# Six-axis industrial robot arm on a floor track

**Who needs it**
- Plants that tend a long row of machines with one robot. Their own operators run it and their own fitters repair it.

**What it must do**
- Carry 16 kg, gripper included, with the centre of mass up to 150 mm beyond the tool flange.
- Reach 2,013 mm from its vertical axis to the wrist centre.
- Run on a 12 m floor track: at least 9.5 m of usable stroke, at 1.3 m/s or more.
- Face every direction, with no blind sector.
- Turn its three main axes at 150°/s or more and its wrist axes at 360°/s or more.
- Return to a point within ±0.1 mm, approached from the same side with the carriage at rest.

**Where it works**
- On uneven concrete, in a strip 14 m long and 1.1 m wide, track and cable guidance included.
- It arrives by goods lift: no piece over 2.7 m long or 400 kg. The whole may weigh 2.5 t.
- 5 to 45 °C, with dust and coolant splashes; arm sealed to IP54.

**What it must fit**
- Tools to ISO 9409-1-50-7-M6.
- The plant's control cabinet: 400 V three-phase servo supply, 24 V and a serial bus.

**Safety and upkeep**
- A runaway of the carriage or of a main axis, at top speed with full load, must be stopped without damage to the structure.
- Any motor can be changed with the arm on its track.
- Zero positions can be restored without a survey of the cell.

**Making it**
- 300 a year, by a machine builder with its own foundry.
- The shop has no honing machine, and its tumbler takes parts up to 300 mm.

The designer's answer:

**Twelve metres through a goods lift**

The worst static case is the arm stretched out level with 16 kg held 150 mm beyond the flange. I estimate that weight then asks 1,040 N m of the shoulder (A2), 310 of the elbow (A3) and 51 of the wrist bend (A5). The dynamic case is a runaway at top speed.

A one-piece bed at 130 kg a metre would weigh 1,560 kg, so the lift decides the track: six welded sections of 2 m, about 195 kg each before rails, rack, covers and feet. Rails of 2.4 m and racks bridge every joint, so no guide block crosses a rail gap and a bed joint together. Each section has two 100 x 120 x 6 beams on feet 667 mm apart. A2's peak of 3,060 N m, aimed at a corner of the 670 x 540 mm between the blocks, puts 3.6 kN on one of them, and weight adds about 1.5 kN. That bends a beam by FL³/48EI = 0.03 mm; at a bed joint, carried only by bulkheads, rail and rack, the sag has yet to be worked out.

For the drive I consider a ball screw. A 50 mm screw 11 m long, held at both ends, whirls at about 110 rpm, while 1.3 m/s at 40 mm lead needs 1,950. A rack doesn't care about length. The pinion has 28 teeth of 10 mm pitch, so 1.5 m/s is 321 rpm, or 3,210 at the motor through 10:1; the motor allows 3,300. Its 9.5 N m give 9.5 x 10 / 0.0446 = 2,130 N, and I rate the drive at 1,900 N. The gearbox sits on a slotted plate that sets the mesh.

**A full turn with the cables inside**

No blind sector means more than 360° at A1, and I take ±185°. With a solid reducer, a hose round the drum, 344 mm across, would have to pay out and stow about 1.2 m. I choose a hollow cycloidal reducer with a tube of 60 mm bore through it. The motor then stands beside the axis and drives through a 27/91 gear pair, 124:1 in all. Both gears are hobbed last from tempered bar, so no heat treatment moves the teeth afterwards. Their 0.18 mm of backlash at 91 mm radius, divided by 36.75, is 0.11 mm at full reach. That only appears when the approach side changes.

The harness twists 185° over 340 mm, or 544° a metre. Ordinary three-core motor cable won't bear that, so each phase is its own torsion cable, 3.5 mm thick at most and good for 570°. Outside the base a hose covers the harness. It runs through the hollow link arm, and nothing electric passes the wrist.

A2 and A3 have their motors on the axis, with cycloidal reducers of 145.6:1 and 126:1. A2's reducer bears 1,225 N m against the 1,040 of weight, and its motor holds that with 7.1 of its 11 N m. A3 has 412 against 310. Twenty-one M10 screws carry A2's torque by friction: 21 x 47 kN x 0.062 m x 0.14 = 8.6 kN m, 2.8 times the peak. Their heads bear on a steel ring, because the casting is soft.

**Keeping weight off the arm's far end**

Base and column are ductile iron, where weight costs no torque. On the link arm it does. I estimate 14 kg in A356; with the same walls in iron it would gain 23 kg at about 0.45 m and add 102 N m, which takes A2 to 93% of its rating.

The three wrist motors weigh 7.3 kg. Placed at the wrist instead of behind the elbow they would sit about a metre further forward, add 72 N m to A3 and leave it 30 below its rating. So they stay behind the elbow and drive through three concentric shafts of 25, 15 and 8 mm. At 430°/s and 80:1 the outer two turn at 5,733 rpm. Small ball bearings between the shafts keep the inner one's spans near 290 mm, where an 8 mm bar alone whirls above 11,000 rpm; the three shafts together do at an estimated 7,600.

A forearm 40 K warmer grows 0.3 mm more than its steel shaft, so the outer shaft's rear bearing may float 1 mm each way. With no hone in the shop, the middle tube is sized by a pull broach, and the outer one is reamed only over its front 282 mm.

A4 and A5 use size 25 strain-wave sets rated 63 N m, against 51. A6 is rated 25 N m, which holds 16 kg 159 mm off its axis. A fork carries the swinging part on both sides, so A5's reducer manages with a slim bearing. The forearm's narrowest section, about 93 mm outside and 78 inside, sees some 120 N m, or 3 MPa: casting and stiffness set that wall.

**What three hundred a year asks of the shapes**

Base, column, link arm, elbow housing, forearm and wrist body are sand-cast round cores, with draft and machined seats. A welded column would take many pieces, and a stress relief before its seats could be machined. Swing housing and far cheek are milled from 6061 block, and most flat parts are laser-cut. The bed is welded, stress-relieved and only then milled, so that rail seats and the rib for the rack come from one datum. Long edges that the tumbler can't take get a chamfer mill.

Motors with brakes, reducers, bevel gears, rails, rack, belts, bearings, energy chain and connectors are bought.

**Stopping a runaway**

I allow 545 kg for the moving carriage, against 451 for arm, carriage and payload, to cover the rotor and cables. It brings ½ x 545 x 1.5² = 613 J, and the motor pushes on with 5 kN for 50 mm: about 865 J. Two polyurethane buffers take 900. Stopping in 50 mm averages 2.3 g, or some 2,400 N m on A2 with the arm upright, against a peak of 3,060; but the buffers' force ends well above its average, and whether A2's reducer bears that must be calculated before release.

A fixed pin and block would cut A1 below 360°. A loose dog in a groove lets the column's pin pass once round before it presses a polyethylene pad, 3° past the limit. Stretched out, I estimate 215 kg m² at 3.49 rad/s, or 1,300 J, which crushes roughly 60 mm of the pad. A2 and A3 have polyethylene buffers on cast lugs. A2's hits with 60 kN at 134 mm: 8,000 N m of tilt on A1's bearing, which bears 3,920, so it needs a longer, softer buffer. The polyethylene pads and buffers are renewed after a crash.

**Assembly and service**

Sections are levelled on 36 wedge feet and dowelled, then rails, racks and carriage follow. The robot comes complete and drops onto two taper-nosed pins. The wrist is built on a bench and slid in with the two inner shafts. The rear belts are tensioned in the open, on posts of their own, so a wrist motor comes off without touching belt tension; plugs in the roof let a key reach its hub. Every other motor unbolts from outside; for A2 and A3 the arm is propped first, since the brake leaves with the motor, and the oil is drained. A wrist motor takes its brake along too, so the gripper is propped or taken off before it. A probe on five gauge cartridges finds notches at known angles of A1 to A5, and the flange's pin hole sets A6.

**Against the brief**

- Payload: met on weight torque, with the closest axis, A2, at 85% of its rating; the torques are estimates to be tested.
- Reach: met, 160 + 980 + 873 = 2,013 mm.
- Track: met, 12 m, 10.8 m of stroke inside the software limits, 1.5 m/s.
- No blind sector: met, 370°.
- Speeds: met, 175°/s at the slowest main axis and 430°/s at the slowest wrist axis.
- Repeatability and IP54: to be tested.
- Floor strip: met, 12.4 m by 0.93 m. Levelling on the actual floor: to be tested.
- Goods lift: met by estimate, 2.4 m rails, 195 kg sections and a 255 kg robot; the energy chain comes rolled up.
- Whole mass: met by estimate, 1,995 kg.
- Temperature: the shaft's growth is allowed for; the rest is to be tested.
- Tool flange and cabinet supply: met, seven M6 on a 50 mm circle; 400 V, 24 V and a serial bus.
- Runaway: not shown for the carriage, with 4% in hand on an estimated mass; not met on the main axes, where A2's stop overloads A1's bearing and the energy is covered only if their motors stop pushing; to be tested.
- Motor change and zeroing: met, all seven motors unbolt on the track, and a switch zeroes the carriage.
- Making: no honing needed; capacity for 300 a year is still to be planned.

Some margins are too thin for release. The track buffers have 4% in hand, so larger ones must go in. The twisting cables have 5%, but A1's crushed pad lets them reach 212°, or 624° a metre: they need a longer free length. At A2's peak I estimate 3,430 N m of tilt on A1's bearing, which bears 3,920. A1's pads lie under the column, so renewing them means lifting the robot off and parting column from base. Within its ranges the arm can strike the track or itself, and only the controller's work space prevents that.

A runaway ignores that work space, and over 60 mm of pad A1's motor, at its peak of 2,450 N m, would add 2,450 x 0.06 / 0.143 = 1,030 J to the 1,300. The robot isn't released until a separate safety controller, which the model that follows still lacks, cuts the drives of A1 to A3 and closes their brakes before the arm strikes the track or itself or pushes on its stops; it must also cap their speed near all three, since the stopping distances from top speed, to be measured at full load, would otherwise cost reach and the full circle.

design.py (build123d, millimetres) builds the pieces and their assembly, and ends with product, the parts list, where each made piece names the folder of its shop programs. Its other words: bodies: what moves as one, the first standing still; joins: how the copies of a body hold; joints: a tree, each at 0 in the pose drawn; stops: copies that meet at the end of a range; couples: gears, screws, belts and cables; followers: pushed along until they touch; order: each copy with the way it comes from, and how far; show: about six seconds of the product at work; stands: false if it is held, hung or bolted down; mounted: what a wall, door or bench holds; pushed: stays until it is moved on; yearly: how many are made in a year; spec: the ratings, loads, sizes and flows of such a product; drives: what moves each axis; tools: tool points with their payload; harnesses: wires and cables with their ends, holds and runs, cut to length. Part 1 of 6:

FILE: design.py
"""Six-axis arm, 16 kg at 2013 mm reach, on a 12 m floor track."""

import functools
import math
from typing import NamedTuple

from build123d import *


CUT = Mode.SUBTRACT
UP = (Align.CENTER, Align.CENTER, Align.MIN)
WAYS = {"+X": (1, 0, 0), "-X": (-1, 0, 0), "+Y": (0, 1, 0), "-Y": (0, -1, 0), "+Z": (0, 0, 1), "-Z": (0, 0, -1)}


def facing(way, x=0, y=0, z=0):
    """The plane through a point that looks along an axis."""
    return Plane((x, y, z), x_dir=WAYS["+Y" if "X" in way else "+X"], z_dir=WAYS[way])


def polar(radius, angle):
    return radius * math.cos(math.radians(angle)), radius * math.sin(math.radians(angle))


def circle_of(count, diameter, start=0):
    return [polar(diameter / 2, start + 360 * k / count) for k in range(count)]


def grid_of(xs, ys):
    return [(x, y) for x in xs for y in ys]


def both(size, middle=0):
    return middle - size, middle + size


def row_of(length, pitch, y=0):
    """Holes along a bar, from half a pitch inside each end."""
    return [((k + 0.5) * pitch - length / 2, y) for k in range(length // pitch)]


def on_rim(radius, angle, z):
    return Plane(Vector(0, 0, z) + polar(radius, angle), x_dir=WAYS["+Z"], z_dir=Vector(polar(1, angle)))


class Thread(NamedTuple):
    pitch: float
    clearance: float
    head: float
    sink: float
    key: float


# ISO 4762 heads, ISO 273 clearance holes
METRIC = {3: Thread(0.5, 3.4, 5.5, 6, 2.5), 4: Thread(0.7, 4.5, 7, 8, 3), 5: Thread(0.8, 5.5, 8.5, 9.5, 4),
          6: Thread(1, 6.6, 10, 11, 5), 8: Thread(1.25, 9, 13, 14, 6), 10: Thread(1.5, 11, 16, 17.5, 8),
          12: Thread(1.75, 13.5, 18, 20, 10), 16: Thread(2, 17.5, 24, 26, 14), 20: Thread(2.5, 22, 30, 34, 17)}
NUT_SIZES, WASHERS = {6: (10, 5.2), 16: (24, 14.8)}, {5: (10, 5.3, 1), 10: (20, 10.5, 2)}  # ISO 4032, ISO 7089
KEYS = {8: (2, 0.8), 11: (4, 1.5), 15: (5, 2), 19: (6, 2.5), 22: (6, 2.5), 40: (12, 3)}  # DIN 6885, by shaft: width, and height over the shaft
KEY_LENGTHS, KEY_ROOM = {8: 8, 11: 16, 15: 10, 19: 25, 22: 25, 40: 25}, 0.3
# Cap screws are 12.9. Every screw and nut on the moving parts is set in thread locker, which also seals its hole.
# Reducer faces are degreased and carry the torque by friction. On the link arm the heads bear on steel rings, so that
# 47 kN a screw press the casting with 205 MPa at most, and hold 2.8 times the peak torque or more.


class Screws(NamedTuple):
    """Screws across one joint face. Its plane looks toward the heads, which bear at grip above it."""
    size: int
    length: int
    grip: float
    points: list
    plane: Plane = Plane.XY
    fine: float = 0

    @property
    def pitch(self):
        return self.fine or METRIC[self.size].pitch

    def on(self, plane):
        return self._replace(plane=plane)

    @property
    def tap_depth(self):
        return math.ceil(self.length - self.grip + 1.5 * self.pitch)

    @property
    def drill_depth(self):
        return math.ceil(self.tap_depth + 2 * self.pitch)

    @property
    def core(self):
        return round(self.size - self.pitch + 0.01, 1)

    def places(self, frame=Location()):
        return [frame * self.plane.location * Pos(x, y, self.grip) for x, y in self.points]

    def threads(self, depth=None):
        spot = self.plane.from_local_coords
        return [{"male": False, "d": self.size, "pitch": self.pitch,
                 "from": spot((x, y, 0)), "to": spot((x, y, -(depth or self.tap_depth)))} for x, y in self.points]


class Servo(NamedTuple):
    frame: float
    length: float
    flange: float
    pilot: float
    bolt_circle: float
    bolt: int
    shaft: float
    shaft_length: float
    socket: float

    @property
    def small(self):
        return self.frame < 80

    def screws(self, length, plane):
        return Screws(self.bolt, length, self.flange, circle_of(4, self.bolt_circle, 45), plane)


class Cycloid(NamedTuple):
    """A two-stage cycloidal reducer. Heights run from its output face toward the motor."""
    flange: float
    spigot: float
    output: float
    bore: float
    flange_from: float
    seat: float
    length: float


class Wave(NamedTuple):
    """A strain wave unit whose crossed roller bearing lies beyond the cup. Heights run from its seat to its output face."""
    case: float
    cup: float
    cup_end: float
    output: float
    length: float
    pilot: float
    spigot: float
    bearing: str


class Mitre(NamedTuple):
    """A bevel gear for a 1:1 pair. Distances run from the apex; the sign of the spiral angle is its hand."""
    module: float
    teeth: int
    face: float
    bore: float
    hub: float
    screw: int
    screw_at: float
    back: float
    nose: tuple
    spiral: float = 0

    @property
    def key_at(self):
        return self.nose[1] - KEY_LENGTHS[self.bore] / 2 - LEAD_IN


class StopLug(NamedTuple):
    """A cast lug on x of a joint face. The faces of its two buffers lie on radii, at this angle to each side.
    A buffer's sizes: its height, its length, and its width if it isn't round."""
    plane: Plane
    radii: tuple
    height: float
    angle: float
    buffer: tuple
    screw: Screws

    @property
    def level(self):
        return self.height - self.buffer[0] / 2 - 1

    def half_width(self, x, z):
        angle = math.radians(self.angle)
        return x * math.tan(angle) - (self.buffer[1] + (z - self.level) * math.tan(math.radians(DRAFT))) / math.cos(angle)

    @property
    def screws(self):
        x, lean = sum(self.radii) / 2, math.tan(math.radians(DRAFT))
        flanks = [Plane((x, side * self.half_width(x, self.level), self.level), Vector(polar(1, side * self.angle)), (*polar(1, side * (self.angle + 90)), lean))
                  for side in (-1, 1)]
        return [self.screw.on(Plane(self.plane.location * flank.location)) for flank in flanks]


class Gauge(NamedTuple):
    """A mastering cartridge: its seat, the wall that its feeler passes, and the reach to the face of the other link."""
    seat: Plane
    wall: float
    reach: float

    @property
    def thread(self):
        return Screws(8, 5, 0, [(0, 0)], self.seat, fine=1)


SHOULDER_X, SHOULDER_Z, LINK_LENGTH, FOREARM_Z, FOREARM_LENGTH, FLANGE_X = 160, 520, 980, 150, 860, 153
POSE = {"A1": 0, "A2": -131, "A3": 132, "A4": 0, "A5": 89, "A6": 0}
LIMITS = {"A1": (-185, 185), "A2": (-185, 65), "A3": (-138, 175), "A4": (-350, 350), "A5": (-130, 130), "A6": (-350, 350)}
RATIO = {"track": 10, "A1": 36.75, "A2": 145.6, "A3": 126, "A4": 80, "A5": 80, "A6": 50}
PAYLOAD = 16
DRAFT, LEAD_IN, EDGE_BREAK, DRILL_POINT = 2, 0.5, 0.3, 0.3
PLAY, SNUG, TIGHT = 0.04, 0.01, 0.02  # off the diameter of a spigot, a ball bearing's seat and a press fit
SLIDE = 0.02  # on the diameter of a seat in which an outer ring floats: G7
DOWEL_SLOT = (0.02, 1)

# ---- Track bed
TRACK_START, SECTION, SECTIONS, RAIL_Y = -920, 2000, 6, 270
TRACK_END = TRACK_START + SECTIONS * SECTION
FOOT_SIZE, SLEEPER_SIZE, SLEEPERS, FOOT_Y = (130, 110, 48), (100, 730, 20), 3, 342
FOOT_INSET = 22
BEAM_W, BEAM_H, BEAM_WALL, BEAM_CORNER = 100, 120, 6, 12
BEAM_Z = FOOT_SIZE[2] + SLEEPER_SIZE[2] + BEAM_H / 2
BED_SIDE, PAD_Z = RAIL_Y + BEAM_W / 2, BEAM_Z + BEAM_H / 2
PAD_T, RAIL_PAD_W, RACK_PAD_W = 19, 100, 130
BEAM_L, DATUM_H = SECTION - 1, 6  # only the milled bulkheads meet; a rib lines up the rack and the master rail
RAIL_Z = PAD_Z + PAD_T
BULKHEAD_SIZE, BULKHEAD_WINDOW = (2 * RAIL_Y - BEAM_W, 96, 24), (180, 44)
COVER_T, COVER_BEND, COVER_EDGE, COVER_TOP, COVER_BOTTOM, COVER_LENGTH = 2, 2, 240, 310, 189, SECTION - 1
END_PLATE_SIZE, END_PLATE_Z = (2 * (BED_SIDE + COVER_T), 240, 25), 190
RAIL_W, RAIL_H, BLOCK_W, BLOCK_L, BLOCK_H, BLOCK_GAP = 34, 29, 70, 112, 55, 7.5  # ISO 12090 size 35
RACK_PITCH, RACK_SIZE, PINION_TEETH, RACK_BACKLASH = 10, 30, 28, 0.12
RAIL_L, END_RACK_L = 2400, SECTION // 2  # rails and racks bridge every joint of the bed by 400 or more
RAIL_HOLES, RACK_HOLES = 80, (125, 11)  # their standard pitches, and the distance from the rack's back
RACK_MODULE = RACK_PITCH / math.pi
RACK_BACK = -BED_SIDE + RACK_PAD_W - RACK_SIZE
PINION_R = RACK_MODULE * PINION_TEETH / 2
# A runaway brings 545 kg at 1.5 m/s, and its motor pushes on for 50 mm: 865 J, of the 900 J that a pair of buffers takes.
BUFFER_D, BUFFER_L, BUFFER_Y, STRIKER_T = 80, 80, 60, 15
FOOT_SCREWS = Screws(16, 45, SLEEPER_SIZE[2], grid_of([0], both(FOOT_Y)))
JOINT_SCREWS = Screws(16, 70, BULKHEAD_SIZE[2], grid_of(both(190), both(26)))
JOINT_PINS, JOINT_PIN = grid_of(both(140), [0]), (16, 40)
RAIL_SCREWS = Screws(8, 30, 17, row_of(SECTION, RAIL_HOLES))
RACK_SCREWS = Screws(8, 30, 17, row_of(SECTION, *RACK_HOLES))
COVER_SCREWS = Screws(5, 10, COVER_T, grid_of((-900, 0, 900), [PAD_T / 2]))

# ---- Carriage
CARRIAGE_X, CARRIAGE_W, CARRIAGE_T, PLATE_CORNER, BLOCK_SEAT, BLOCK_LANE = (-690, 215), 620, 22, 10, 3, 84
CARRIAGE_Z = RAIL_Z + BLOCK_H - BLOCK_SEAT + CARRIAGE_T
BLOCK_SPOTS = grid_of((-560, 110), both(RAIL_Y))
# From buffer to buffer; the controller's limits lie 50 inside.
TRAVEL = (TRACK_START + BUFFER_L + STRIKER_T - CARRIAGE_X[0], TRACK_END - BUFFER_L - STRIKER_T - CARRIAGE_X[1])
STRIKER_SCREWS = [Screws(8, 30, STRIKER_T, grid_of(both(10), [0]), facing(way, x, 0, -CARRIAGE_T / 2)) for way, x in zip(("-X", "+X"), CARRIAGE_X)]
ADAPTER_X, ADAPTER_W, ADAPTER_T = (-240, 180), 352, 24  # it is the floor of the base and of its connector box
DRIVE_X, DRIVE_Y = -580, RACK_BACK + RACK_SIZE - RACK_MODULE + PINION_R
DRIVE_PLATE_SIZE, DRIVE_SLOT, GEARBOX_PILOT = (214, 172, 15), 4, 110
GEARBOX_FLANGE, GEARBOX_FLANGE_T, GEARBOX_D, GEARBOX_BODY, GEARBOX_H, GEARBOX_SHAFT = 168, 22, 128, 150, 208, 40
POST_SPOT, POST_W, POST_WALL, POST_TOP, POST_FOOT_T, POST_FOOT_W, POST_FOOT_OFF = (-645, 195), 80, 4, 670, 10, 120, 17
GLAND_Z, GLAND_SIZE, GLAND_BORE, SWITCH_SPOT, SWITCH_SIZE = 628, (28, 20), 5, (-560, 120), (12, 24)
TARGET_D, TARGET_GAP = 30, 2  # the reference switch sees 4 mm, and is set in its thread
BLOCK_SCREWS = Screws(8, 20, 10, grid_of(both(25), both(25)))
ADAPTER_SCREWS = Screws(12, 30, 11.5, grid_of((-190, -50, 50), both(150)))
DRIVE_PLATE_SCREWS = Screws(10, 30, DRIVE_PLATE_SIZE[2] + WASHERS[10][2], grid_of(both(88), both(64)))
GEARBOX_SCREWS = Screws(8, 35, GEARBOX_FLANGE_T, circle_of(4, 150))
SHROUD_BORE, SHROUD_WALL, SHROUD_FLANGE, SHROUD_L, SHROUD_GAP = 104, 4, (124, 6), 56, 3  # the pinion's guard
SHROUD_SCREWS = Screws(6, 20, SHROUD_FLANGE[1], grid_of(both(51), both(51)))
POST_SCREWS = Screws(8, 25, POST_FOOT_T, [(-25, -61), (61, -61), (61, 25)])

# ---- Energy chain: its upper run sags over two roller stands, its lower run lies in a tray
CHAIN_Y, CHAIN_W, CHAIN_H, CHAIN_PITCH, CHAIN_CHEEK, CHAIN_BAR, CHAIN_CLAMP = 440, 104, 62, 75, 10, (32, 8), (23, 30)
CHAIN_START, CHAIN_SLOPE, CHAIN_BEND_X, CHAIN_BEND_R = (-660, 662), 18, 5750, 210
CHAIN_SAG = [(-110, 478), (340, 310), (780, 190), (1260, 145), (1725, 192), (2340, 345), (2890, 454), (3520, 385), (4240, 315), (4960, 390), (5520, 454)]
STAND_XS, STAND_W, STAND_L, STAND_H, STAND_FOOT, STAND_T, ROLLER_D, ROLLER_Z = (2920, 5520), 124, 80, 440, 54, 5, 50, 397
TRAY_START, TRAYS, TRAY_W, TRAY_H, TRAY_T = 5570, 3, 122, 130, 4  # its walls guide the upper run, which glides on the lower
TRAY_L, ANCHOR_HOLE = 1950, 11
TRAY_FOOT, TRAY_FOOT_HOLE, TRAY_FOOT_XS = (60, 45, 50), 28, (300, TRAY_L - 300)  # the floor anchors stand outside the chain's bed
SHELF_X, SHELF_W, SHELF_H, SHELF_T, SHELF_KNEE = (-45, 350), 120, (70, 28), 4, 75
CHAIN_SCREWS = Screws(6, 20, CHAIN_BAR[1], grid_of([CHAIN_PITCH / 2], both(25)))
ANCHOR_SCREWS = CHAIN_SCREWS._replace(size=4, length=10, grip=6)
ROLLER_SCREWS = Screws(8, 14, STAND_T, [(0, 0)])

# ---- Bought drives
TRACK_SERVO = Servo(130, 176, 12, 110, 145, 8, 22, 50, 26)
MAIN_SERVO = Servo(115, 215, 12, 95, 130, 8, 22, 45, 26)
ELBOW_SERVO = Servo(96, 190, 10, 80, 100, 6, 19, 40, 26)
ROLL_SERVO = Servo(70, 162, 8, 60, 75, 6, 11, 23, 20)
WRIST_SERVO = ROLL_SERVO._replace(length=147)
ENCODER_D, ENCODER_NECK, ENCODER_L = 90, 36, 56
CASE_FLUTE, CASE_FLUTE_PITCH = 4, 70  # two along each side of the track's motor
PILOT_L, INPUT_GEAR_END = 3, 10
# The reducers' screws stand on even circles
A1_UNIT = Cycloid(250, 210, 186, 72, 26, 52, 72)
A2_UNIT = Cycloid(222, 184, 160, 42, 22, 50, 78)
A3_UNIT = Cycloid(160, 132, 118, 34, 10, 23, 64)
A1_INPUT_D, GEARBOX_CARRIER = 102, 100
CASE_RING, CASE_GROOVE = 3, (2.5, 4)  # O-ring cord; depth and width of its groove
RING_LEAD_IN = (2.5, 30)  # length and angle of the cone that squeezes it in
MOTOR_RING, MOTOR_GROOVE, MOTOR_RING_LAND = 2, (1.6, 3), 4  # under a flange, and how far outside the pilot
TUBE_RING, TUBE_GROOVE, TUBE_COLLAR = 2.5, (2, 3.3), 11

# ---- Base
SOLE_X, SOLE_W, SOLE_T, SOLE_CORNER = (-212, 175), 350, 29, 30
DRUM_R, DRUM_TOP_R, DRUM_H, BASE_WALL = 172, 167, 265, 11
DECK_Z, DECK_T, DECK_PILOT, DECK_BORE, DECK_FLARE = 215, 21, 2, 68, 12  # the cables enter the deck by a flared mouth
BASE_WELL = [(0, DECK_Z + DECK_PILOT), (DRUM_TOP_R - BASE_WALL - 3, DECK_Z + DECK_PILOT, 8), (DRUM_TOP_R - BASE_WALL, DRUM_H + 1), (0, DRUM_H + 1)]
BOX_X, BOX_W, BOX_Z, BOX_RIM, BOX_WALL = -243, 240, (0, 256), 16, 9
LID_T, LID_SIZE, LID_Z, LID_CORNER, LID_GASKET_T = 4, (230, 232), 136, 6, 2
BASE_SCREWS = Screws(20, 50, SOLE_T - 2, grid_of(both(145), both(145)))
BASE_PINS, BASE_PIN, PIN_NOSE, PIN_MOUTH = grid_of([110], both(150)), (12, 18), (6, 11), 16  # with their noses they catch 5 mm of offset
PIN_SHANK = 10  # pressed into the adapter plate up to the head
EYE_SEAT, BASE_EYES = 30, Screws(12, 20, 0, grid_of([-186], both(148)), facing("+Z", z=BASE_SCREWS.grip))  # for DIN 580 eyebolts
LID_SCREWS = Screws(5, 16, LID_T + LID_GASKET_T, grid_of(both(107), (-107, 0, 107)) + grid_of([0], both(107)), facing("-X", BOX_X, 0, LID_Z))
LID_BACK = LID_SCREWS.plane.offset(LID_GASKET_T)
BOX_SCREWS = Screws(5, 5, 0, [(-132, 242)], facing("-Y", y=-114))
BOX_SCREW_SEAT = 11  # its head bears on a spot face, and thread locker seals its hole
GAUGE_BLOCK = ((182, 223), 26, (262, 285))  # radii, width, and the heights of its milled end
DRAIN_R, DRAIN_ANGLE, DRAIN_D, DRAIN_RING, DRAIN_SEAT = 48, 100, 6, (8, 2), (12, 1.6)  # under the A1 reducer
DRAIN_PLUG = Screws(10, 8, -1, [(0, 0)], on_rim(DRUM_TOP_R + 1.5, DRAIN_ANGLE, DECK_Z - DECK_T / 2), fine=1)
# A1's drag stop: the column's pin pushes a dog along a groove, and onto a pad 3 degrees past each end
DRAG_R, DRAG_W, DRAG_Z, DRAG_LEDGE, OVERRUN = 143, 18, (223, 250), ((126.5, 160), 88), 3
DRAG_PIN, DRAG_PIN_DEPTH, DOG_ANGLE, DOG_H, DOG_PLAY, DRAG_PAD_ANGLE, DRAG_PAD_H = (20, 35), 20, 8, 42, 0.2, 46, 24
DRAG_PIN_BORE = DRAG_PIN[0] - 2 * TIGHT
DRAG_TURN = LIMITS["A1"][1] + OVERRUN - 180 + DOG_ANGLE + math.degrees(math.asin(DRAG_PIN[0] / 2 / DRAG_R))
DRAG_END = DRAG_TURN + DOG_ANGLE + DRAG_PAD_ANGLE
DRAG_PAD_SCREW = Screws(4, 30, DRAG_PAD_H, [(DRAG_R, 0)])
DRAG_SCREWS = DRAG_PAD_SCREW._replace(points=[polar(DRAG_R, angle) for angle in both(DRAG_END)], plane=facing("+Z", z=DRAG_Z[0]))
A1_OUT_SCREWS = Screws(12, 35, DECK_T - 2, circle_of(9, 150), facing("-Z", z=DECK_Z))
TUBE_BORE, TUBE_TOP, TUBE_FLANGE, TUBE_FLANGE_T = 60, 345, 78, 5
TUBE_NOSE = (64, 62.5, 6)  # its top narrows to enter the seal (DIN 3760), and flares for the harness
POWER_SPOT, POWER_WINDOW, DATA_SPOT, DATA_SOCKET, EARTH_SPOT = (-62, 0), (36, 86), (-55, -82), (24, 22), (-88, 84)  # on the lid: y, and down
HOOD_SIZE, HOOD_Z, HOOD_GLAND, HOOD_LATCH = (43, 93, 68), 28, (22, 44), (18, 18)
POWER_SCREWS = Screws(4, 8, 4, grid_of(both(16, POWER_SPOT[0]), both(51.5, POWER_SPOT[1])))  # size 16 B housing
BOARD_SIZE, BOARD_SPOT, STANDOFF_L = (100, 130, 1.6), (38, -25), 10
BOARD_HOLES = grid_of(both(45), both(60))
BOARD_SOCKETS = {**{f"J{k}": spot for k, spot in enumerate(grid_of(both(26), (53, 31, 9)), 1)}, "J7": (-36, -46)}
BOARD_SCREWS = Screws(3, 6, BOARD_SIZE[2], BOARD_HOLES)
# A cast wall shuts the connector box off from the drum, which is open to the hall through the cable tube and drains through the
# carriage. The box stands on flange sealant, and the harness leaves it by a split gland, potted there between its cores
PARTITION_X, PARTITION_HOLE, ENTRY_Z, ENTRY_D, WEEP_D = (-98, -89), 44, 46, 62, 20
ENTRY_SCREWS = Screws(5, 30, 22, grid_of(both(36), [0]), facing("-X", PARTITION_X[0], 0, ENTRY_Z))
EARTH_SCREWS = Screws(6, 10, 0, [(0, 0)])
DATA_THREAD = Screws(20, 10, 0, [DATA_SPOT], facing("+Z", z=LID_T), fine=1.5)
CARRIAGE_EARTH, EARTH_COLLAR, EARTH_POST, LUG_T = (-370, -130), 6, 20, 1.5
LID_STUD, FLANGE_NUT = EARTH_SCREWS._replace(length=20), (14, 1.2, 6)  # DIN 6923: flange, its thickness, height

# ---- Rotating column, in the base's coordinates
COLUMN_Z = DECK_Z + A1_UNIT.seat
DISC = [(0, COLUMN_Z), (DRUM_R, COLUMN_Z), (DRUM_R, 314, 10), (135, 334, 60), (0, 350)]
A1_MODULE, A1_TEETH, A1_GEAR_Z, A1_GEAR_T = 2, (27, 91), 298, 18
BACKLASH = 0.09  # off the teeth of each: room for 0.25 of centre error and run-out, and 0.2 minutes of arc at A1
A1_MOTOR_X, A1_MOTOR_Z = -A1_MODULE * sum(A1_TEETH) / 2, 440
# Rows of the lofts: place along the axis, extent across the pull, extent along the pull, corner radius
PEDESTAL = [(300, -168, -40, -80, 80, 52), (350, -176, -50, -68, 68, 34), (400, -179, -56, -62, 62, 20), (A1_MOTOR_Z, -180, -56, -62, 62, 18)]
LEG = [(312, -75, 160, -104, 108, 92), (350, -50, 166, -74, 90, 62), (400, -5, 192, -52, 78, 44), (460, 26, 232, -45, 72, 32), (SHOULDER_Z, 38, 250, -44, 68, 30)]
COLUMN_WEB, COLUMN_WEB_Y = [(130, 340, 20), (SHOULDER_X - 20, SHOULDER_Z, 98), (-18, 552, 30), (-28, 340, 20)], (-40, 64)
SHOULDER_R, SHOULDER_Y, A2_MOTOR_Y, BOWL_R, LEG_BLEND = 126, (-50, 78), 4, 90, 25
LEG_ROOM = [(338, 44, 150, -66, 80, 46), (400, 44, 178, -39, 65, 32), (470, 44, 215, -31, 58, 20)]
DISC_GROOVE = ((127, 148), [(-74, 74), (106, 154), (206, 254)], 34)  # radii, arcs and depth of the pockets under the disc, whose rim keeps the stop dog down
CHAMBER_R, CHAMBER_TOP, WELL_R, PINION_BORE, PINION_FLOOR, PINION_SHANK = 99, 322, 37, 68, 293, 38
PINION_NECK, PINION_NECK_Z, PINION_BEARING_Z = 58, (324, 342), 328  # as cored, with a funnel above
PINION_BEARING_SEAT = 62 + SLIDE
PINION_ROOM = [(0, PINION_FLOOR), *grid_of([PINION_BORE / 2], (PINION_FLOOR, CHAMBER_TOP - 2)), *grid_of([PINION_NECK / 2], PINION_NECK_Z),
               (33, 351), (47, 358, 10), (47, 405, 10), (PINION_BORE / 2, 418), (PINION_BORE / 2, 470), (0, 470)]
WINDOW_X, WINDOW_Z, WINDOW_Y = (-34, 34), (350, 545), -29  # the harness leaves by the far side
PINION_SCREWS = Screws(8, 100, 88, [(0, 0)], facing("-Z", z=A1_MOTOR_Z - MAIN_SERVO.shaft_length - A1_GEAR_Z))
RIM_BOSS, RIM_BOSS_SIZE = on_rim(DRUM_R, 245, 297), (56, 28, 3)
RIM_THREADS = [Screws(6, 5, 0, [(0, 0)], on_rim(DRUM_R, 287, 299)), Screws(6, 5, 0, [(2, -18)], RIM_BOSS.offset(RIM_BOSS_SIZE[2]))]
A2_STOP_R, A2_STOP_Y, A2_STOP_ARC = (113, 155), -94, (219, 261)
A2_RIB_R, A2_RIB_Y, A2_RIB_ARC = (116, 149), -54, (203, 277)  # it backs the stop block, under the buffers' way
A1_CASE_SCREWS = Screws(10, 40, A1_UNIT.seat - A1_UNIT.flange_from, circle_of(12, 232, 15), facing("-Z", z=COLUMN_Z))
A1_GEAR_SCREWS = Screws(5, 20, 12, circle_of(6, 90), facing("+Z", z=A1_GEAR_Z))
A1_MOTOR_SCREWS = MAIN_SERVO.screws(25, facing("+Z", A1_MOTOR_X, 0, A1_MOTOR_Z))
A2_CASE_SCREWS = Screws(10, 45, A2_UNIT.seat - A2_UNIT.flange_from, circle_of(16, 204, 11.25), facing("-Y", SHOULDER_X, SHOULDER_Y[0], SHOULDER_Z))
A2_MOTOR_SCREWS = MAIN_SERVO.screws(25, facing("+Y", SHOULDER_X, A2_MOTOR_Y, SHOULDER_Z))
LEDGE_Z, LEDGE_W, LEDGE_SEAT = 336, 42, (44, 24)
COLUMN_HOLDER_SCREWS = Screws(8, 16, 5, [(-10, -146), (-98, 108)], facing("+Z", z=LEDGE_Z))
GUARD_X, GUARD_Y, GUARD_Z, GUARD_T, GUARD_NOTCH = (-226, -100), (-98, 4), (318, 404), 3, (-184, -68)
GUARD_SCREWS = Screws(6, 12, GUARD_T, grid_of((-132, -112), [-80]), facing("+Z", z=GUARD_Z[1]))
GUARD_LEDGE = (-122, -80, (320, GUARD_Z[1] + 6), 50)
WELL_SCREWS = Screws(8, 20, 12, [(0, 465)], facing("-Y", y=WINDOW_Y + 1))
# A1's oil stands up to its plugs, where the gears dip in it, and drains through the base;
# A2 and A3 fill by one plug and drain by the other.
A1_PLUGS = [Screws(10, 8, 0, [(0, 0)], facing(way, 0, y, 305), fine=1) for way, y in zip(("-Y", "+Y"), both(DRUM_R))]
A2_PLUGS = Screws(10, 8, 0, circle_of(2, 138, 90), A2_MOTOR_SCREWS.plane, fine=1)
COLUMN_EARTH = EARTH_SCREWS.on(facing("+Y", 0, WINDOW_Y, 528))
COLUMN_EYE = BASE_EYES._replace(points=[(SHOULDER_X, 32)], plane=facing("+Z", z=SHOULDER_Z + SHOULDER_R - 6))  # the third eyebolt
EYE_WALL = 30  # its thread runs through into the motor's open bowl
GAUGE_EAR, SPOT_FACE = (137, 11), 20  # the ear's height over A2 and its radius
SUPPLY_D, TRUNK_D, HOSE_D, HOLDER_WALL, HOLDER_W, HOLDER_H, CLIP_D, CLIP_H = 29, 28, 22, 6, 22, 28, 19, 25

# ---- Link arm: x along it, z outward from the face of the A2 reducer
LINK_Y = SHOULDER_Y[0] - A2_UNIT.seat
ROOT_R, HEAD_R, WAIST_ARC, LINK_MID, LINK_LEAN, LINK_WALL, LINK_EDGE = 102, 81, 3600, 26, 8, 10, 9
HEAD_Z, ROOT_FLOOR, HEAD_FLOOR, LUG_FLOOR = 15, 25, 43, 31
LINK_SIDE = [(-130, 2), (440, 2, 600), (680, 17, 600), (1100, 17), (1100, 45), (975, 48, 120), (875, 90, 120), (20, 90, 90), (-130, 28)]
LINK_ROOM = [(40, ROOT_FLOOR + 1), (182, ROOT_FLOOR + 1), (230, 12), (440, 12, 600), (680, 25, 600), (780, 25), (815, LUG_FLOOR), (915, LUG_FLOOR), (915, 66), (876, 81, 30), (40, 81)]
ROOT_MOUTH, HEAD_MOUTH = ((0, 72), (68, 40)), ((LINK_LENGTH, 60), (918, 36))  # two circles each: x, radius
CORE_HOLES, CORE_HOLE_D = (330, 730), 40
LINK_FIXTURE = Screws(8, 0, HEAD_FLOOR, grid_of((0, LINK_LENGTH), [0]))  # holes that hold it for machining
A2_OUT_CIRCLE, A3_OUT_CIRCLE, OUT_TRENCH, CLAMP_RING = 124, 92, 18, (17.6, 5)
A2_OUT_SCREWS = Screws(10, 35, 20, circle_of(21, A2_OUT_CIRCLE))
A3_OUT_SCREWS = Screws(10, 30, 15, circle_of(9, A3_OUT_CIRCLE, 20), facing("+Z", LINK_LENGTH, 0, HEAD_Z))
OUT_CIRCLES = [(A2_OUT_SCREWS, A2_OUT_CIRCLE, ROOT_FLOOR + 1), (A3_OUT_SCREWS, A3_OUT_CIRCLE, HEAD_FLOOR - HEAD_Z)]
CAP_D, CAP_T, CAP_RELIEF = 114, 2, 30
CAP_SCREWS = Screws(4, 8, CAP_T, circle_of(2, 50, 90), facing("+Z", LINK_LENGTH, 0, HEAD_FLOOR - 2))
LINK_EARTH = EARTH_SCREWS.on(facing("+Z", 30, 0, ROOT_FLOOR - 2))
ROOT_HOLDER_SCREWS = Screws(8, 25, 17, [(0, 0)], facing("-Z", 165, 0, ROOT_FLOOR + 1))
HEAD_HOLDER_SCREWS = Screws(8, 20, 12, [(0, 0)], facing("-Z", 836, 0, LUG_FLOOR))
# The buffers meet their blocks 2 to 3 degrees past each end. Like A1's pads they are of polyethylene, which a crash crushes at 33 MPa,
# and are renewed after it. Stretched out with the payload, at top speed and with its rotor, the arm brings:
#   A1 1300 J: 60 mm of the pad, 33 kN, 360 MPa in the pin;
#   A2 850 J: 21 mm of the buffer, 60 kN, 100 MPa in lug and block;
#   A3 200 J: 8 mm of the buffer, 40 kN, 140 MPa in lug and block
A2_LUG = StopLug(facing("-Z"), (115, 153), 43, 32, (35, 40), Screws(6, 20, 8, [(0, 0)]))
A3_LUG = StopLug(Plane((LINK_LENGTH, 0, HEAD_Z), WAYS["-X"], WAYS["-Z"]), (82, 112), 22, 15, (20, 14, 29), Screws(4, 8, 2.5, [(0, 0)]))
A3_LUG_FOOT = ((A3_LUG.radii[0], 130), 6)  # radii and height of its foot, whose face A3's gauge feels

# ---- Arm housing and forearm: origin on A3, x forward
ELBOW_R, ELBOW_Y = 102, (LINK_Y - HEAD_Z + A3_UNIT.seat, 38)
ELBOW_WEB, A3_MOTOR_Y, A3_BOWL_R = [(-46, 112), (140, 112)], -20, 70
ARM_REAR, ARM_FRONT, ARM_LEAN, ARM_MOUTH, EXTENSION_L, FLANGE_R = -63, 240, 4, 104, 200, 76
ARM_ROWS = [(ARM_REAR, 96, 197, -107, 107, 12), (20, 97, 200, -107, 107, 18), (90, 94, 208, -99, 99, 36), (160, 84, 217, -85, 85, 56), (226, 76, 224, -74, 74, 70)]
ARM_ROOM = [(42, 112, 190, -92, 92, 20), (90, 106, 196, -86, 86, 30), (160, 96, 205, -72, 72, 46), (215, 96, 204, -54, 54, 50)]
WEB_ROOM = [(-28, 84, 6), (40, 78, 40), (86, 18, 5), (122, 118, 8), (50, 122, 4), (44, 106, 4), (-28, 106, 6)]
ARM_BOSSES = [(20, 230, 14), (170, 229, 15)]  # x, top, radius
BOSS_THREADS = [Screws(8, 12, 0, [(x, 0)], facing("+Z", z=top)) for x, top, _ in ARM_BOSSES]  # for the user's valves and boxes
A3_STOP_R, A3_STOP_Y, A3_STOP_ARC, A3_LUG_WAY = (80, 124), -114, (10, 27), 116  # the roof keeps outside the lug's way
GAUGE_LUG = (-8, -118, 12, -86)  # x, z, radius, and how far it runs toward the link arm
BELT_PITCH, BELT_W, BELT_BACK, PITCH_LINE, TOOTH_R = 5, 9, 1.7, 0.57, 1.5  # HTD 5M
GAP_R, GAP_DEPTH, GAP_FLARE, GAP_TIP = 1.6, 2.2, 10, 0.5  # its groove: root radius, depth, angle of the flanks, tip radius
REAR_TEETH, REAR_BELT, WRIST_TEETH, WRIST_BELT, PULLEY_W, MOTOR_DROP = 28, 285, 20, 260, 11, 6
# The A4 and A5 belts are tensioned in the open, before the motor plate goes on: each side pulley runs on a post, is drawn
# outward with a spring balance, and its post is screwed tight through it. The motor then centres itself in the pulley.
MOTOR_SHIFT, PULLEY_POST_D, PULLEY_POST_SEAT = 0.75, 24, (26, 1.5)
IDLER_DIP, IDLER_TAKE_UP, IDLER_THROW = 9.5, 1, 1.5  # degrees by which the wrist belt dips, the length that takes, the post's eccentricity
REAR_SPAN, WRIST_SPAN = (REAR_BELT - REAR_TEETH * BELT_PITCH) / 2, (WRIST_BELT - IDLER_TAKE_UP - WRIST_TEETH * BELT_PITCH) / 2
MOTOR_SPOTS = {"A4": polar(REAR_SPAN, 180 + MOTOR_DROP), "A6": (0, 0), "A5": polar(REAR_SPAN, -MOTOR_DROP)}
MOTOR_PLATE_T, BELT_ROOM_R, ARM_WALL_X = 12, 27.5, (14, 42)
MOTOR_X = ARM_REAR - MOTOR_PLATE_T
BELT_X = {"A5": -39, "A4": -13}  # where each pulley's teeth begin
HUB_L, HUB_D, SHANK_D, SHANK_X, WRIST_HUB, WRIST_PULLEY_Y = 14, 49, 24, -71, (34, 7), -72
SHANK_SCREW, SHANK_BORE_L, CLAMP_SLIT, CLAMP_RELIEF = 14, 26, 3, (12.5, 13.5)
CLAMP_SCREWS = Screws(4, 20, 9, [(18, -(CLAMP_RELIEF[1] + PULLEY_W + HUB_L) / 2)], facing("+Y", y=-CLAMP_SLIT / 2))
# A flat opposite the slit and the pocket balances each clamp hub with its screw; it is trimmed on the balancer to G 6.3.
BALANCE_FLATS = {"A4": (20.55, 219), "A5": (20.3, 219)}  # distance from the axis, direction
PLATE_PINS, PLATE_PIN = grid_of(both(42), [40]), (5, 20)  # they centre the A6 motor
PLATE_SCREWS = Screws(5, 16, 6, [(-20, 42), (20, 42), (0, -37), (-60, -33), (60, -33)], facing("-X", ARM_REAR, 0, FOREARM_Z))
A3_CASE_SCREWS = Screws(6, 25, A3_UNIT.seat - A3_UNIT.flange_from, circle_of(16, 148, 11.25), facing("-Y", y=ELBOW_Y[0]))
A3_MOTOR_SCREWS = ELBOW_SERVO.screws(20, facing("+Y", y=A3_MOTOR_Y))
A3_PLUGS = Screws(10, 8, 0, circle_of(2, 114), A3_MOTOR_SCREWS.plane, fine=1)
KEY_PLUGS = Screws(10, 8, -5, [(x - z, y) for x in BELT_X.values() for y, z in CLAMP_SCREWS.points], facing("+Z", z=200), fine=1)
WRIST_MOTOR_SCREWS = {axis: ROLL_SERVO.screws(20, facing("-X", MOTOR_X, y, FOREARM_Z + z))._replace(size=5, grip=ROLL_SERVO.flange + WASHERS[5][2])
                      for axis, (y, z) in MOTOR_SPOTS.items()}
MOTOR_SEATS = {axis: ROLL_SERVO.pilot + 2 * MOTOR_SHIFT * (axis in BELT_X) for axis in MOTOR_SPOTS}
ARM_EARTH, WEB_WALL = EARTH_SCREWS.on(facing("+Y", 75, ELBOW_Y[1] - 2, 65)), 14
ARM_HOLDER_SCREWS = Screws(8, 16, 5, grid_of([196], both(52)), facing("-Z", z=80))
CLIP_SCREWS = Screws(8, 16, 5, [(-35, -70)], facing("-Z", z=94))
EXTENSION_SPIGOT, TUBE_SPIGOT, SPIGOT_L = 116, 70, 5
EXTENSION_SCREWS, SCALLOP_D, BACK_FACE = Screws(6, 30, 18, circle_of(10, 140, 18)), 13.5, (99, 6)
WRIST_TUBE_X, WRIST_TUBE_L = ARM_FRONT + EXTENSION_L, 253
WRIST_TUBE_SCREWS = Screws(6, 25, 13, circle_of(8, 86, 22.5), facing("-Z"))
EXTENSION_SKIN = [(FLANGE_R, 0), (FLANGE_R, 22, 40), (65, 95, 300), (61, EXTENSION_L)]
EXTENSION_ROOM = [(ARM_MOUTH / 2, -SPIGOT_L), (ARM_MOUTH / 2, EXTENSION_L - 16, 3), (TUBE_SPIGOT / 2, EXTENSION_L - 16)]
WRIST_TUBE_SKIN = [(59.5, 0), (45, 172, 120), (64, 232, 50), (64, WRIST_TUBE_L)]
WRIST_TUBE_ROOM = [(29, -SPIGOT_L), (29, 22, 4), (50, 32, 6), (38, 172, 60), (38, 192, 6), (31, 200)]
FLUTES, FLUTE_D, FLUTE_Z = circle_of(8, 135), 20, (209, 229)  # round the swelling

# ---- Drive shafts, outer to inner: outside, bore, from x, to x
SHAFTS = {"A4": (25, 21 + SLIDE, -7, 686), "A5": (15, 12 + SLIDE, -39, 836), "A6": (8, 0, -51, 851)}
# Steady bearings keep the spans of the inner shaft under 290 and of the middle one under 420: they would whirl at 10,500 rpm
# or more, and the three together at 7,600. The top speed is 5,733. Their outer rings slide to their places along finished G7 bores.
# The outer tube is reamed from the wrist's end. The middle one is sized from end to end by a pull broach in place of a hone
SHAFT_EDGE, DRAWN_BORE, REAMED_L = 0.4, 20.6, 282
STEADY_XS, MIDDLE_STEADY_X, COLLAR_SIZE, BOND_GAP = (-30, 255, 545), 410, (10.5, 10), 0.025
DOG_THREAD, DOG_D, DOG_L = Screws(4, 4, 0, []), 2.5, 2  # ISO 4028 M4 x 6
SET_SCREWS = {"A5 bevel screw": (4, 4), "Long pulley screw": (4, 5), "Short pulley screw": (4, 5), "Hub plug": (6, 6),
              **{f"{hub} screw": (3, 4) for hub in ("A6 drive bevel", "Upper bevel", "Lower bevel", "A6 bevel", "Upper pulley", "Lower pulley")}}
CIRCLIP, CIRCLIP_GROOVE = (18.7, 14.3, 1), 1.1  # DIN 471, 15
COUPLING_D, COUPLING_L, COUPLING_HUB = 25, 30, 10
COUPLING_SCREWS = Screws(3, 10, 4, grid_of([9], (-COUPLING_HUB / 2, COUPLING_HUB / 2 - COUPLING_L)), facing("+Y", y=-0.5))
# A key reaches the screws of the three motors' hubs from above.
HUB_PLUGS = [Screws(*SET_SCREWS["Hub plug"], -3, [(SHANK_X + SHANK_SCREW, MOTOR_SPOTS[axis][0]) for axis in BELT_X], facing("+Z", z=194)),
             Screws(*SET_SCREWS["Hub plug"], -3, [(SHANK_X - z, y) for y, z in COUPLING_SCREWS.points[1:]], facing("+Z", z=198))]
SEALS = {"A1": (68, 85, 8), "A4": (114, 121, 6), "Lower shaft": (10, 16, 4),
         "Neck": (15, 24, 5), "Trunnion": (8, 16, 5), "Inner shaft": (8, 12, 3)}  # bore, outside, width
BEARINGS = {"6805": (25, 37, 7), "6802": (15, 24, 5), "6902": (15, 28, 7), "6702": (15, 21, 4), "688": (8, 16, 5), "698": (8, 19, 6),
            "MR128": (8, 12, 3.5), "6001": (12, 28, 8), "6905": (25, 42, 9), "6908": (40, 62, 12)}
SEATS = {name: (outside - SNUG, width) for name, (_, outside, width) in BEARINGS.items()}  # M6
FLOATING = {"6908": ("2RS", 55), "6905": ("2RS", 21), "6702": ("2Z", 1.7), "MR128": ("2Z", 0.5)}  # their outer rings slide in their seats; grams a ring
# The wave generator alone locates the outer shaft. Its rear bearing may float by 1 mm each way; a warm forearm grows by 0.3 more than the shaft.
FLOAT_ROOM = 1
OUTER_SEAT, OUTER_BEARING_X = (BEARINGS["6905"][1] + SLIDE, BEARINGS["6905"][2] + 2 * FLOAT_ROOM), ARM_WALL_X[0] + FLOAT_ROOM
OUTER_MOUTH = (BEARINGS["6905"][1] + LEAD_IN, LEAD_IN)  # a bored step leads the ring in, as no chamfer mill reaches there

# ---- Wrist: origin at its centre, x toward the flange
A4_FACE, A4_SEAT, A4_CASE_D, A4_CASE_L, A4_RING_D, A4_RING_L = -165, -200, 90, 30, 114, 20
WRIST_CONE = [(0, A4_FACE), (64, A4_FACE), (63, -150, 25), (36, -98), (0, -98)]
WRIST_ROOM = [(0, -156), (36, -156, 6), (36, -142, 10), (8, -104), (0, -104)]
NECK_W, NECK_H, NECK_CORNER, KNUCKLE_R, KNUCKLE_BORE = 70, 67, 14, 46, 68
NECK_LIP, NECK_SHOULDER, A4_SPIGOT, GENERATOR_SCREW = 21, -51, (63, 3), -8
NECK_THREADS = Screws(8, 10, 0, grid_of((-90, -65), [0]), facing("-Y", y=1 - NECK_W / 2))  # for the user's hose holder
GEAR_POCKET, A6_SEAT = (42, 66), 104
# A5 is the standard size 25 set (85 x 37, its cup 32 long; 63 N m rated, 137 peak), housed to the robot maker's order: the fork
# is carried on both sides, so that a slim bearing does. A6 is the flat size 25 unit (27 and 69 N m); its case is the wrist's barrel.
A5_UNIT = Wave(88, 62, 34, 64, 47, KNUCKLE_BORE, 34, "6802")
A6_UNIT = Wave(85, 62, 19, 60, 37, GEAR_POCKET[0], 26, "698")
BIG_MITRE, SMALL_MITRE = Mitre(1.5, 30, 6, 15, 26, 4, 27.5, 30.5, (17.8, 31), 20), Mitre(1.25, 18, 4.5, 8, 17, 3, 15.5, 18.5, (10.5, 19))
DRIVE_MITRE = BIG_MITRE._replace(nose=(17.8, 36), spiral=-BIG_MITRE.spiral)
# The swing housing meets a pad 2 degrees past each end of A5; the flats leave it room to squeeze the pad by 3 degrees more
NECK_FLAT, NECK_FLAT_Z, NECK_PAD, NECK_PAD_X, KNUCKLE_EAR = (-96, -52), 26.5, (28, 50, 5), -70, (52, 6, 33)
KNUCKLE_PLUG = Screws(10, 8, -1.5, [(0, -12)], facing("+Z", z=KNUCKLE_R), fine=1)  # it fills, and with A4 turned over it drains
FORK_GAP, FAR_CHEEK_T, BELT_COVER_T, CHEEK_R, CHEEK_END, CHEEK_CORNER, CHEEK_EDGE = 86, 49, 34.5, 50, (122, 45), 36, 10
NEAR_CHEEK_T, GASKET_T, GASKET_BRIDGE, COVER_WALL, ISLAND_R = 10, 0.5, 34, 5, 4.5
SWING_X, SWING_CORNER, CHEEK_RING_D = (62, A6_SEAT), 24, 26
TRUNNION_T, SHAFT_HOLE = 6, 13
SWING_PLUG = Screws(10, 8, 0, [(89, 0)], facing("+Z", z=FORK_GAP / 2), fine=1)
TOOL_D, TOOL_RECESS, TOOL_CIRCLE, TOOL_PIN = 63, (31.5, 6), 50, (6, 8)  # ISO 9409-1-50-7-M6
A4_CASE_SCREWS = Screws(4, 35, 25, circle_of(12, 77, 15))
A4_OUT_SCREWS = Screws(6, 35, 23, [polar(53, a) for a in (10, 35, 90, 145, 170, 190, 215, 270, 325, 350)], facing("+X", A4_FACE))
A5_CASE_SCREWS = Screws(3, 35, 28, circle_of(12, 80, 15), facing("+Y", y=NECK_W / 2))
A5_OUT_SCREWS = Screws(5, 12, 4.5, circle_of(8, 47), facing("+Y", y=NECK_W / 2 + A5_UNIT.length))
TRUNNION_SCREWS = Screws(3, 10, 2.8, circle_of(4, 80, 45), facing("-Y", y=-NECK_W / 2))
CHEEK_SCREWS = Screws(5, 14, 4.5, grid_of(both(9, WRIST_SPAN), both(18)))
FAR_CHEEK_SCREWS = CHEEK_SCREWS._replace(length=50, grip=40.5)
CHEEK_PINS, CHEEK_PIN = grid_of([WRIST_SPAN + 18], both(7)), (4, 10)
BELT_COVER_SCREWS = Screws(4, 40, 31, grid_of(both(10, WRIST_SPAN / 2), [0]))
COVER_PINS, COVER_PIN_HOLE = [(WRIST_SPAN / 2 + 3, 0)], 4.2  # off centre, so that the cover seats one way only
BELT_FLANGE_SCREWS = Screws(3, 6, 1.5, circle_of(2, 18, 90), facing("-Z"))
RETAINER_SIZE, RETAINER_SCREWS = (54, 25), Screws(4, 8, 2, circle_of(3, 44), facing("-X", A4_FACE - A4_SPIGOT[1]))
A6_CASE_SCREWS = Screws(3, 35, 28, circle_of(18, 74), facing("+X", A6_SEAT))
A6_OUT_SCREWS = Screws(4, 16, 7.5, circle_of(8, 42, 22.5))
TOOL_T = FLANGE_X - A6_SEAT - A6_UNIT.length
TOOL_SCREWS = Screws(6, 8, 0, circle_of(8, TOOL_CIRCLE, 90)[1:], facing("+Z", z=TOOL_T))

# ---- Mastering
# A probe on the cartridge presses its feeler onto the other link, and finds the bottom of a notch there:
# at 0 for A1, A4 and A5, at -90 for A2 and at 90 for A3. A6 is set by the flange's pin hole. Dots show the wrist's places roughly.
GAUGE_SIZE, FEELER_D, FEELER_GAP, NOTCH = (14, 8), 4, 1.5, (6, 2, 3)  # the notch's mouth, and its pilot's diameter and depth
A1_NOTCH, A4_NOTCH_X = (170, COLUMN_Z + 7), -180
GAUGES = {"A1": Gauge(on_rim(GAUGE_BLOCK[0][1] - 3, *A1_NOTCH), GAUGE_BLOCK[0][1] - GAUGE_BLOCK[0][0], GAUGE_BLOCK[0][1] - 3 - DRUM_R),
          "A2": Gauge(facing("+Y", SHOULDER_X, 0, SHOULDER_Z + GAUGE_EAR[0]), -SHOULDER_Y[0], -LINK_Y - A2_LUG.height),
          "A3": Gauge(facing("+Y", GAUGE_LUG[0], 0, GAUGE_LUG[1]), -GAUGE_LUG[3], HEAD_Z - A3_LUG_FOOT[1] - LINK_Y),
          "A4": Gauge(on_rim(WRIST_CONE[1][0], 0, FOREARM_LENGTH + A4_NOTCH_X - WRIST_TUBE_X), 7, WRIST_CONE[1][0] - A4_RING_D / 2),
          "A5": Gauge(facing("+Z", KNUCKLE_EAR[0], 0, FAR_CHEEK_T), FAR_CHEEK_T, FORK_GAP / 2 + FAR_CHEEK_T - KNUCKLE_EAR[2])}
NOTCHES = {"A1": on_rim(DRUM_R, *A1_NOTCH), "A2": facing("-Z", GAUGE_EAR[0], 0, -A2_LUG.height),
           "A3": facing("-Z", LINK_LENGTH + GAUGE_LUG[1], -GAUGE_LUG[0], HEAD_Z - A3_LUG_FOOT[1]),
           "A4": on_rim(A4_RING_D / 2, 0, A4_NOTCH_X - A4_SEAT), "A5": facing("+Y", KNUCKLE_EAR[0], KNUCKLE_EAR[2])}
MARK_D, MARK_DEPTH = 3, 1.5

MARKS = {"Wrist tube": [on_rim(WRIST_TUBE_SKIN[-1][0], 90, WRIST_TUBE_L - 10)],
         "Wrist body": [facing("+Z", A4_FACE + 4, 0, WRIST_CONE[1][0]), facing("+Z", 0, NECK_W / 2 - 6, KNUCKLE_R - 1)],
         "Far cheek": [on_rim(CHEEK_R, -90, 5)],
         "Swing housing": [facing("+Z", A6_SEAT - 5, 0, FORK_GAP / 2)]}


# ---- Features that many pieces share
def outline(corners):
    """A face through (x, y) corners; a third number rounds that corner."""
    clockwise = sum(a[0] * b[1] - a[1] * b[0] for a, b in zip(corners, [*corners[1:], corners[0]])) < 0
    face = Face(Wire.make_polygon([corner[:2] for corner in corners][::-1 if clockwise else 1]))
    for x, y, *radius in corners:
        if radius:
            face = face.fillet_2d(radius[0], [face.vertices().sort_by_distance((x, y, 0))[0]])
    return face if face.normal_at().Z > 0 else -face


def turned(profile, at=Plane.XY, mode=Mode.ADD):
    """Revolves (radius, height) corners about the plane's normal."""
    revolve(Plane(at.origin, at.x_dir, -at.y_dir) * outline(profile), Axis(at.origin, at.z_dir), mode=mode)


def ring(outside, bore, start, end, at=Plane.XY, mode=Mode.ADD):
    turned([(bore / 2, start), (outside / 2, start), (outside / 2, end), (bore / 2, end)], at, mode)


def bore(diameter, depth, at=Plane.XY, lead_in=(LEAD_IN, 45)):
    """A seat below the plane, with a lead-in of this length and angle."""
    r, (length, angle) = diameter / 2, lead_in
    turned([(0, 0), (r + length * math.tan(math.radians(angle)), 0), (r, -length), (r, -depth), (0, -depth)], at, CUT)


def holes(points, diameter, start, end, at=Plane.XY):
    with BuildSketch(at.offset(start)) as sketch:
        with Locations(*points):
            Circle(diameter / 2)
    extrude(sketch.sketch, end - start, dir=at.z_dir, mode=CUT)


def tapped(screws, through=None):
    holes(screws.points, screws.size, -(through or screws.tap_depth), 0, screws.plane)
    if not through:
        holes(screws.points, screws.core, -screws.drill_depth, 0, screws.plane)


def cleared(screws, sunk_from=None):
    """Clearance holes, counterbored if the piece rises to sunk_from."""
    holes(screws.points, METRIC[screws.size].clearance, 0, screws.grip, screws.plane)
    if sunk_from:
        holes(screws.points, METRIC[screws.size].sink, screws.grip, sunk_from, screws.plane)


def spot_faced(screws, through=None, diameter=SPOT_FACE):
    holes(screws.points, diameter, 0, 15, screws.plane)
    tapped(screws, through)


def ledge_seats(screws):
    for x, y in screws.points:
        prism(oblong(both(LEDGE_SEAT[0] / 2, x), both(LEDGE_SEAT[1] / 2, y)), 0, 10, screws.plane, mode=CUT)
    tapped(screws)


def marked(name):
    for mark in MARKS[name]:
        holes([(0, 0)], MARK_D, -MARK_DEPTH, MARK_DEPTH, mark)


def plug_hole(screws, depth):
    """A thread whose core hole runs on through the wall."""
    tapped(screws)
    holes(screws.points, screws.core, -depth, 0, screws.plane)


def gauge_hole(axis):
    plug_hole(GAUGES[axis].thread, GAUGES[axis].wall)


def gauge_notch(axis):
    mouth, pilot, depth = NOTCH
    bore(pilot, depth, NOTCHES[axis], ((mouth - pilot) / 2, 45))


def key_face(diameter):
    r = KEYS[diameter][0] / 2
    return hull(*[(0, y, r) for y in both(KEY_LENGTHS[diameter] / 2 - r)])


def key_floor(diameter, height):
    """The floor of a keyseat on +x of a shaft."""
    width, proud = KEYS[diameter]
    return facing("+X", diameter / 2 + proud - width, 0, height)


def keyseat(diameter, height):
    prism(key_face(diameter), 0, diameter, key_floor(diameter, height), mode=CUT)


def keyway_top(diameter):
    return diameter / 2 + KEYS[diameter][1] + KEY_ROOM


def keyway(diameter, start, end, at=Plane.XY):
    prism(oblong((0, keyway_top(diameter)), both(KEYS[diameter][0] / 2)), start, end, at, mode=CUT)


def face_groove(diameter, seat):
    inner, outer = both(MOTOR_GROOVE[1], diameter)
    ring(outer, inner, -MOTOR_GROOVE[0], 0, seat, CUT)


def motor_groove(motor, seat):
    """For the O-ring that keeps the oil in under a motor's flange."""
    face_groove(motor.pilot + 2 * MOTOR_RING_LAND, seat)


def radial_hole(size, height, reach):
    """For a set screw, from the axis toward +x."""
    holes([(0, height)], size, 0, reach, facing("+X"))


def prism(face, start, end, at=Plane.XY, taper=0, mode=Mode.ADD):
    """Extrudes a flat outline from one height over the plane to another; a taper narrows it on the way."""
    rise = Vector(0, 0, abs(end - start))
    solid = Solid.extrude_taper(face, rise, taper) if taper else Solid.extrude(face, rise)
    add(at.offset(start) * (solid if end > start else solid.mirror(Plane.XY)), mode=mode)


def oblong(xs, ys, corner=0):
    return outline([(x, y, corner) if corner else (x, y) for x, y in ((xs[0], ys[0]), (xs[1], ys[0]), (xs[1], ys[1]), (xs[0], ys[1]))])


def hull(*circles):
    """The face inside a band drawn anticlockwise round (x, y, radius) circles."""
    spans = []
    for (x, y, r), (u, v, s) in zip(circles, circles[1:] + circles[:1]):
        way = math.degrees(math.atan2(v - y, u - x) - math.acos((r - s) / math.hypot(u - x, v - y)))
        spans.append((Vector(x, y) + polar(r, way), Vector(u, v) + polar(s, way), way))
    edges = []
    for (x, y, r), (_, arrives, before), (leaves, goes_to, after) in zip(circles, spans[-1:] + spans[:-1], spans):
        middle = Vector(x, y) + polar(r, before + (after - before) % 360 / 2)
        edges += [Edge.make_three_point_arc(arrives, middle, leaves), Edge.make_line(leaves, goes_to)]
    return Face(Wire(edges))


def dowel_slot(pins, diameter):
    """For the second dowel of a pair. It lies along their line, and takes up the error of their distance."""
    (first, second), (wider, longer) = map(Vector, pins), DOWEL_SLOT
    ends = [second + (second - first).normalized() * reach for reach in both(longer / 2)]
    return hull(*[(end.X, end.Y, (diameter + wider) / 2) for end in ends])


def dowelled(pins, diameter, depth, at=Plane.XY):
    holes(pins[:1], diameter, 0, depth, at)
    prism(dowel_slot(pins, diameter), 0, depth, at, mode=CUT)


def disc(diameter):
    return Face(Wire.make_circle(diameter / 2))


def sector(radii, angles):
    inner, outer = ([polar(r, a) for a in (angles[0], sum(angles) / 2, angles[1])] for r in radii)
    return Face(Wire([Edge.make_three_point_arc(*outer), Edge.make_line(outer[2], inner[2]),
                      Edge.make_three_point_arc(*inner[::-1]), Edge.make_line(inner[0], outer[0])]))


def drafted_sector(radii, angles, start, end, at=Plane.XY):
    slope = (end - start) * math.tan(math.radians(DRAFT))
    turn = math.degrees(slope / radii[0])
    top = sector((radii[0] + slope, radii[1] - slope), (angles[0] + turn, angles[1] - turn))
    loft([at.offset(start) * sector(radii, angles), at.offset(end) * top])


def stop_block(radii, angles, start, end, at):
    """A cast block on an arc round a joint."""
    with BuildPart() as block:
        drafted_sector(radii, angles, start, end, at)
        fillet(block.edges() - block.faces().sort_by(Axis(at.origin, at.z_dir))[0].edges(), 3)
    add(block.part)


def pillow(u0, u1, y0, y1, corner, lean=DRAFT):
    """A cast section with round corners, widest at the parting y = 0."""
    near, far = (abs(y) * math.tan(math.radians(lean)) for y in (y0, y1))
    return outline([(u0, 0), (u0 + near, y0, corner), (u1 - near, y0, corner), (u1, 0), (u1 - far, y1, corner), (u0 + far, y1, corner)])


ALONG_X = Plane((0, 0, 0), x_dir=(0, 0, 1), z_dir=(1, 0, 0))


def lofted(rows, at=Plane.XY, lean=DRAFT, mode=Mode.ADD):
    loft([at.offset(place) * pillow(*sizes, lean) for place, *sizes in rows], mode=mode)


def flank(module, teeth, backlash):
    """Radius and half angle of an involute tooth at its root, its base, its pitch circle and its tip."""
    pitch, pressure = module * teeth / 2, math.radians(20)
    base, root = pitch * math.cos(pressure), pitch - 1.25 * module

    def half(radius):
        roll = math.acos(min(base / radius, 1))
        return math.degrees((math.pi * module / 2 - backlash) / (2 * pitch) + math.tan(pressure) - pressure - math.tan(roll) + roll)

    return [(r, half(r)) for r in (root, max(base, root + module / 4), pitch, pitch + module)]


def gear_face(module, teeth, backlash=BACKLASH):
    edges, side = [], flank(module, teeth, backlash)
    for k in range(teeth):
        rising, falling = ([polar(r, 360 * k / teeth + way * a) for r, a in side] for way in (-1, 1))
        onward = polar(side[0][0], 360 * (k + 1) / teeth - side[0][1])
        edges += [Edge.make_line(*rising[:2]), Edge.make_three_point_arc(*rising[1:]), Edge.make_line(rising[3], falling[3]),
                  Edge.make_three_point_arc(*falling[:0:-1]), Edge.make_line(falling[1], falling[0]), Edge.make_line(falling[0], onward)]
    return Face(Wire(edges))


# ---- The outer bodies of the castings
SHOULDER = facing("-Y", SHOULDER_X, 0, SHOULDER_Z)
SIDE = facing("-Y")  # sketches in x and z; heights run toward the link arm
FOREARM = facing("+X", z=FOREARM_Z)


def ledge(x, y, zs, width=LEDGE_W):
    """A rib that runs out from the parting and carries a fitting at x, y."""
    prism(oblong(both(width / 2, x), zs, 9), 0, -y - math.copysign(LEDGE_SEAT[1] / 2, y), SIDE, taper=DRAFT)


@functools.cache
def base_skin():
    with BuildPart() as skin:
        prism(oblong(SOLE_X, both(SOLE_W / 2), SOLE_CORNER), 0, SOLE_T, taper=DRAFT)
        fillet(skin.edges().group_by(Axis.Z)[-1], 4)
        with BuildPart() as drum:
            prism(oblong((BOX_X - 20, 0), both(BOX_W / 2)), *BOX_Z, taper=1)
            fillet(drum.edges().group_by(Axis.Z)[-1].filter_by(Axis.X), 5)
            split(bisect_by=facing("+X", BOX_X))
            turned([(0, 0), (DRUM_R, 0), (DRUM_TOP_R, DRUM_H, 4), (0, DRUM_H)])
            fillet(drum.edges(Select.NEW).filter_by_position(Axis.Z, 1, DRUM_H), 4)
        radii, width, (_, top) = GAUGE_BLOCK
        prism(oblong(radii, both(width / 2), 3), BOX_Z[1], top, Plane.XY.rotated((0, 0, A1_NOTCH[0])), DRAFT)
        turned(BASE_WELL, mode=CUT)
        drafted_sector(DRAG_LEDGE[0], both(DRAG_LEDGE[1]), DECK_Z, DRAG_Z[1])
    return skin.part
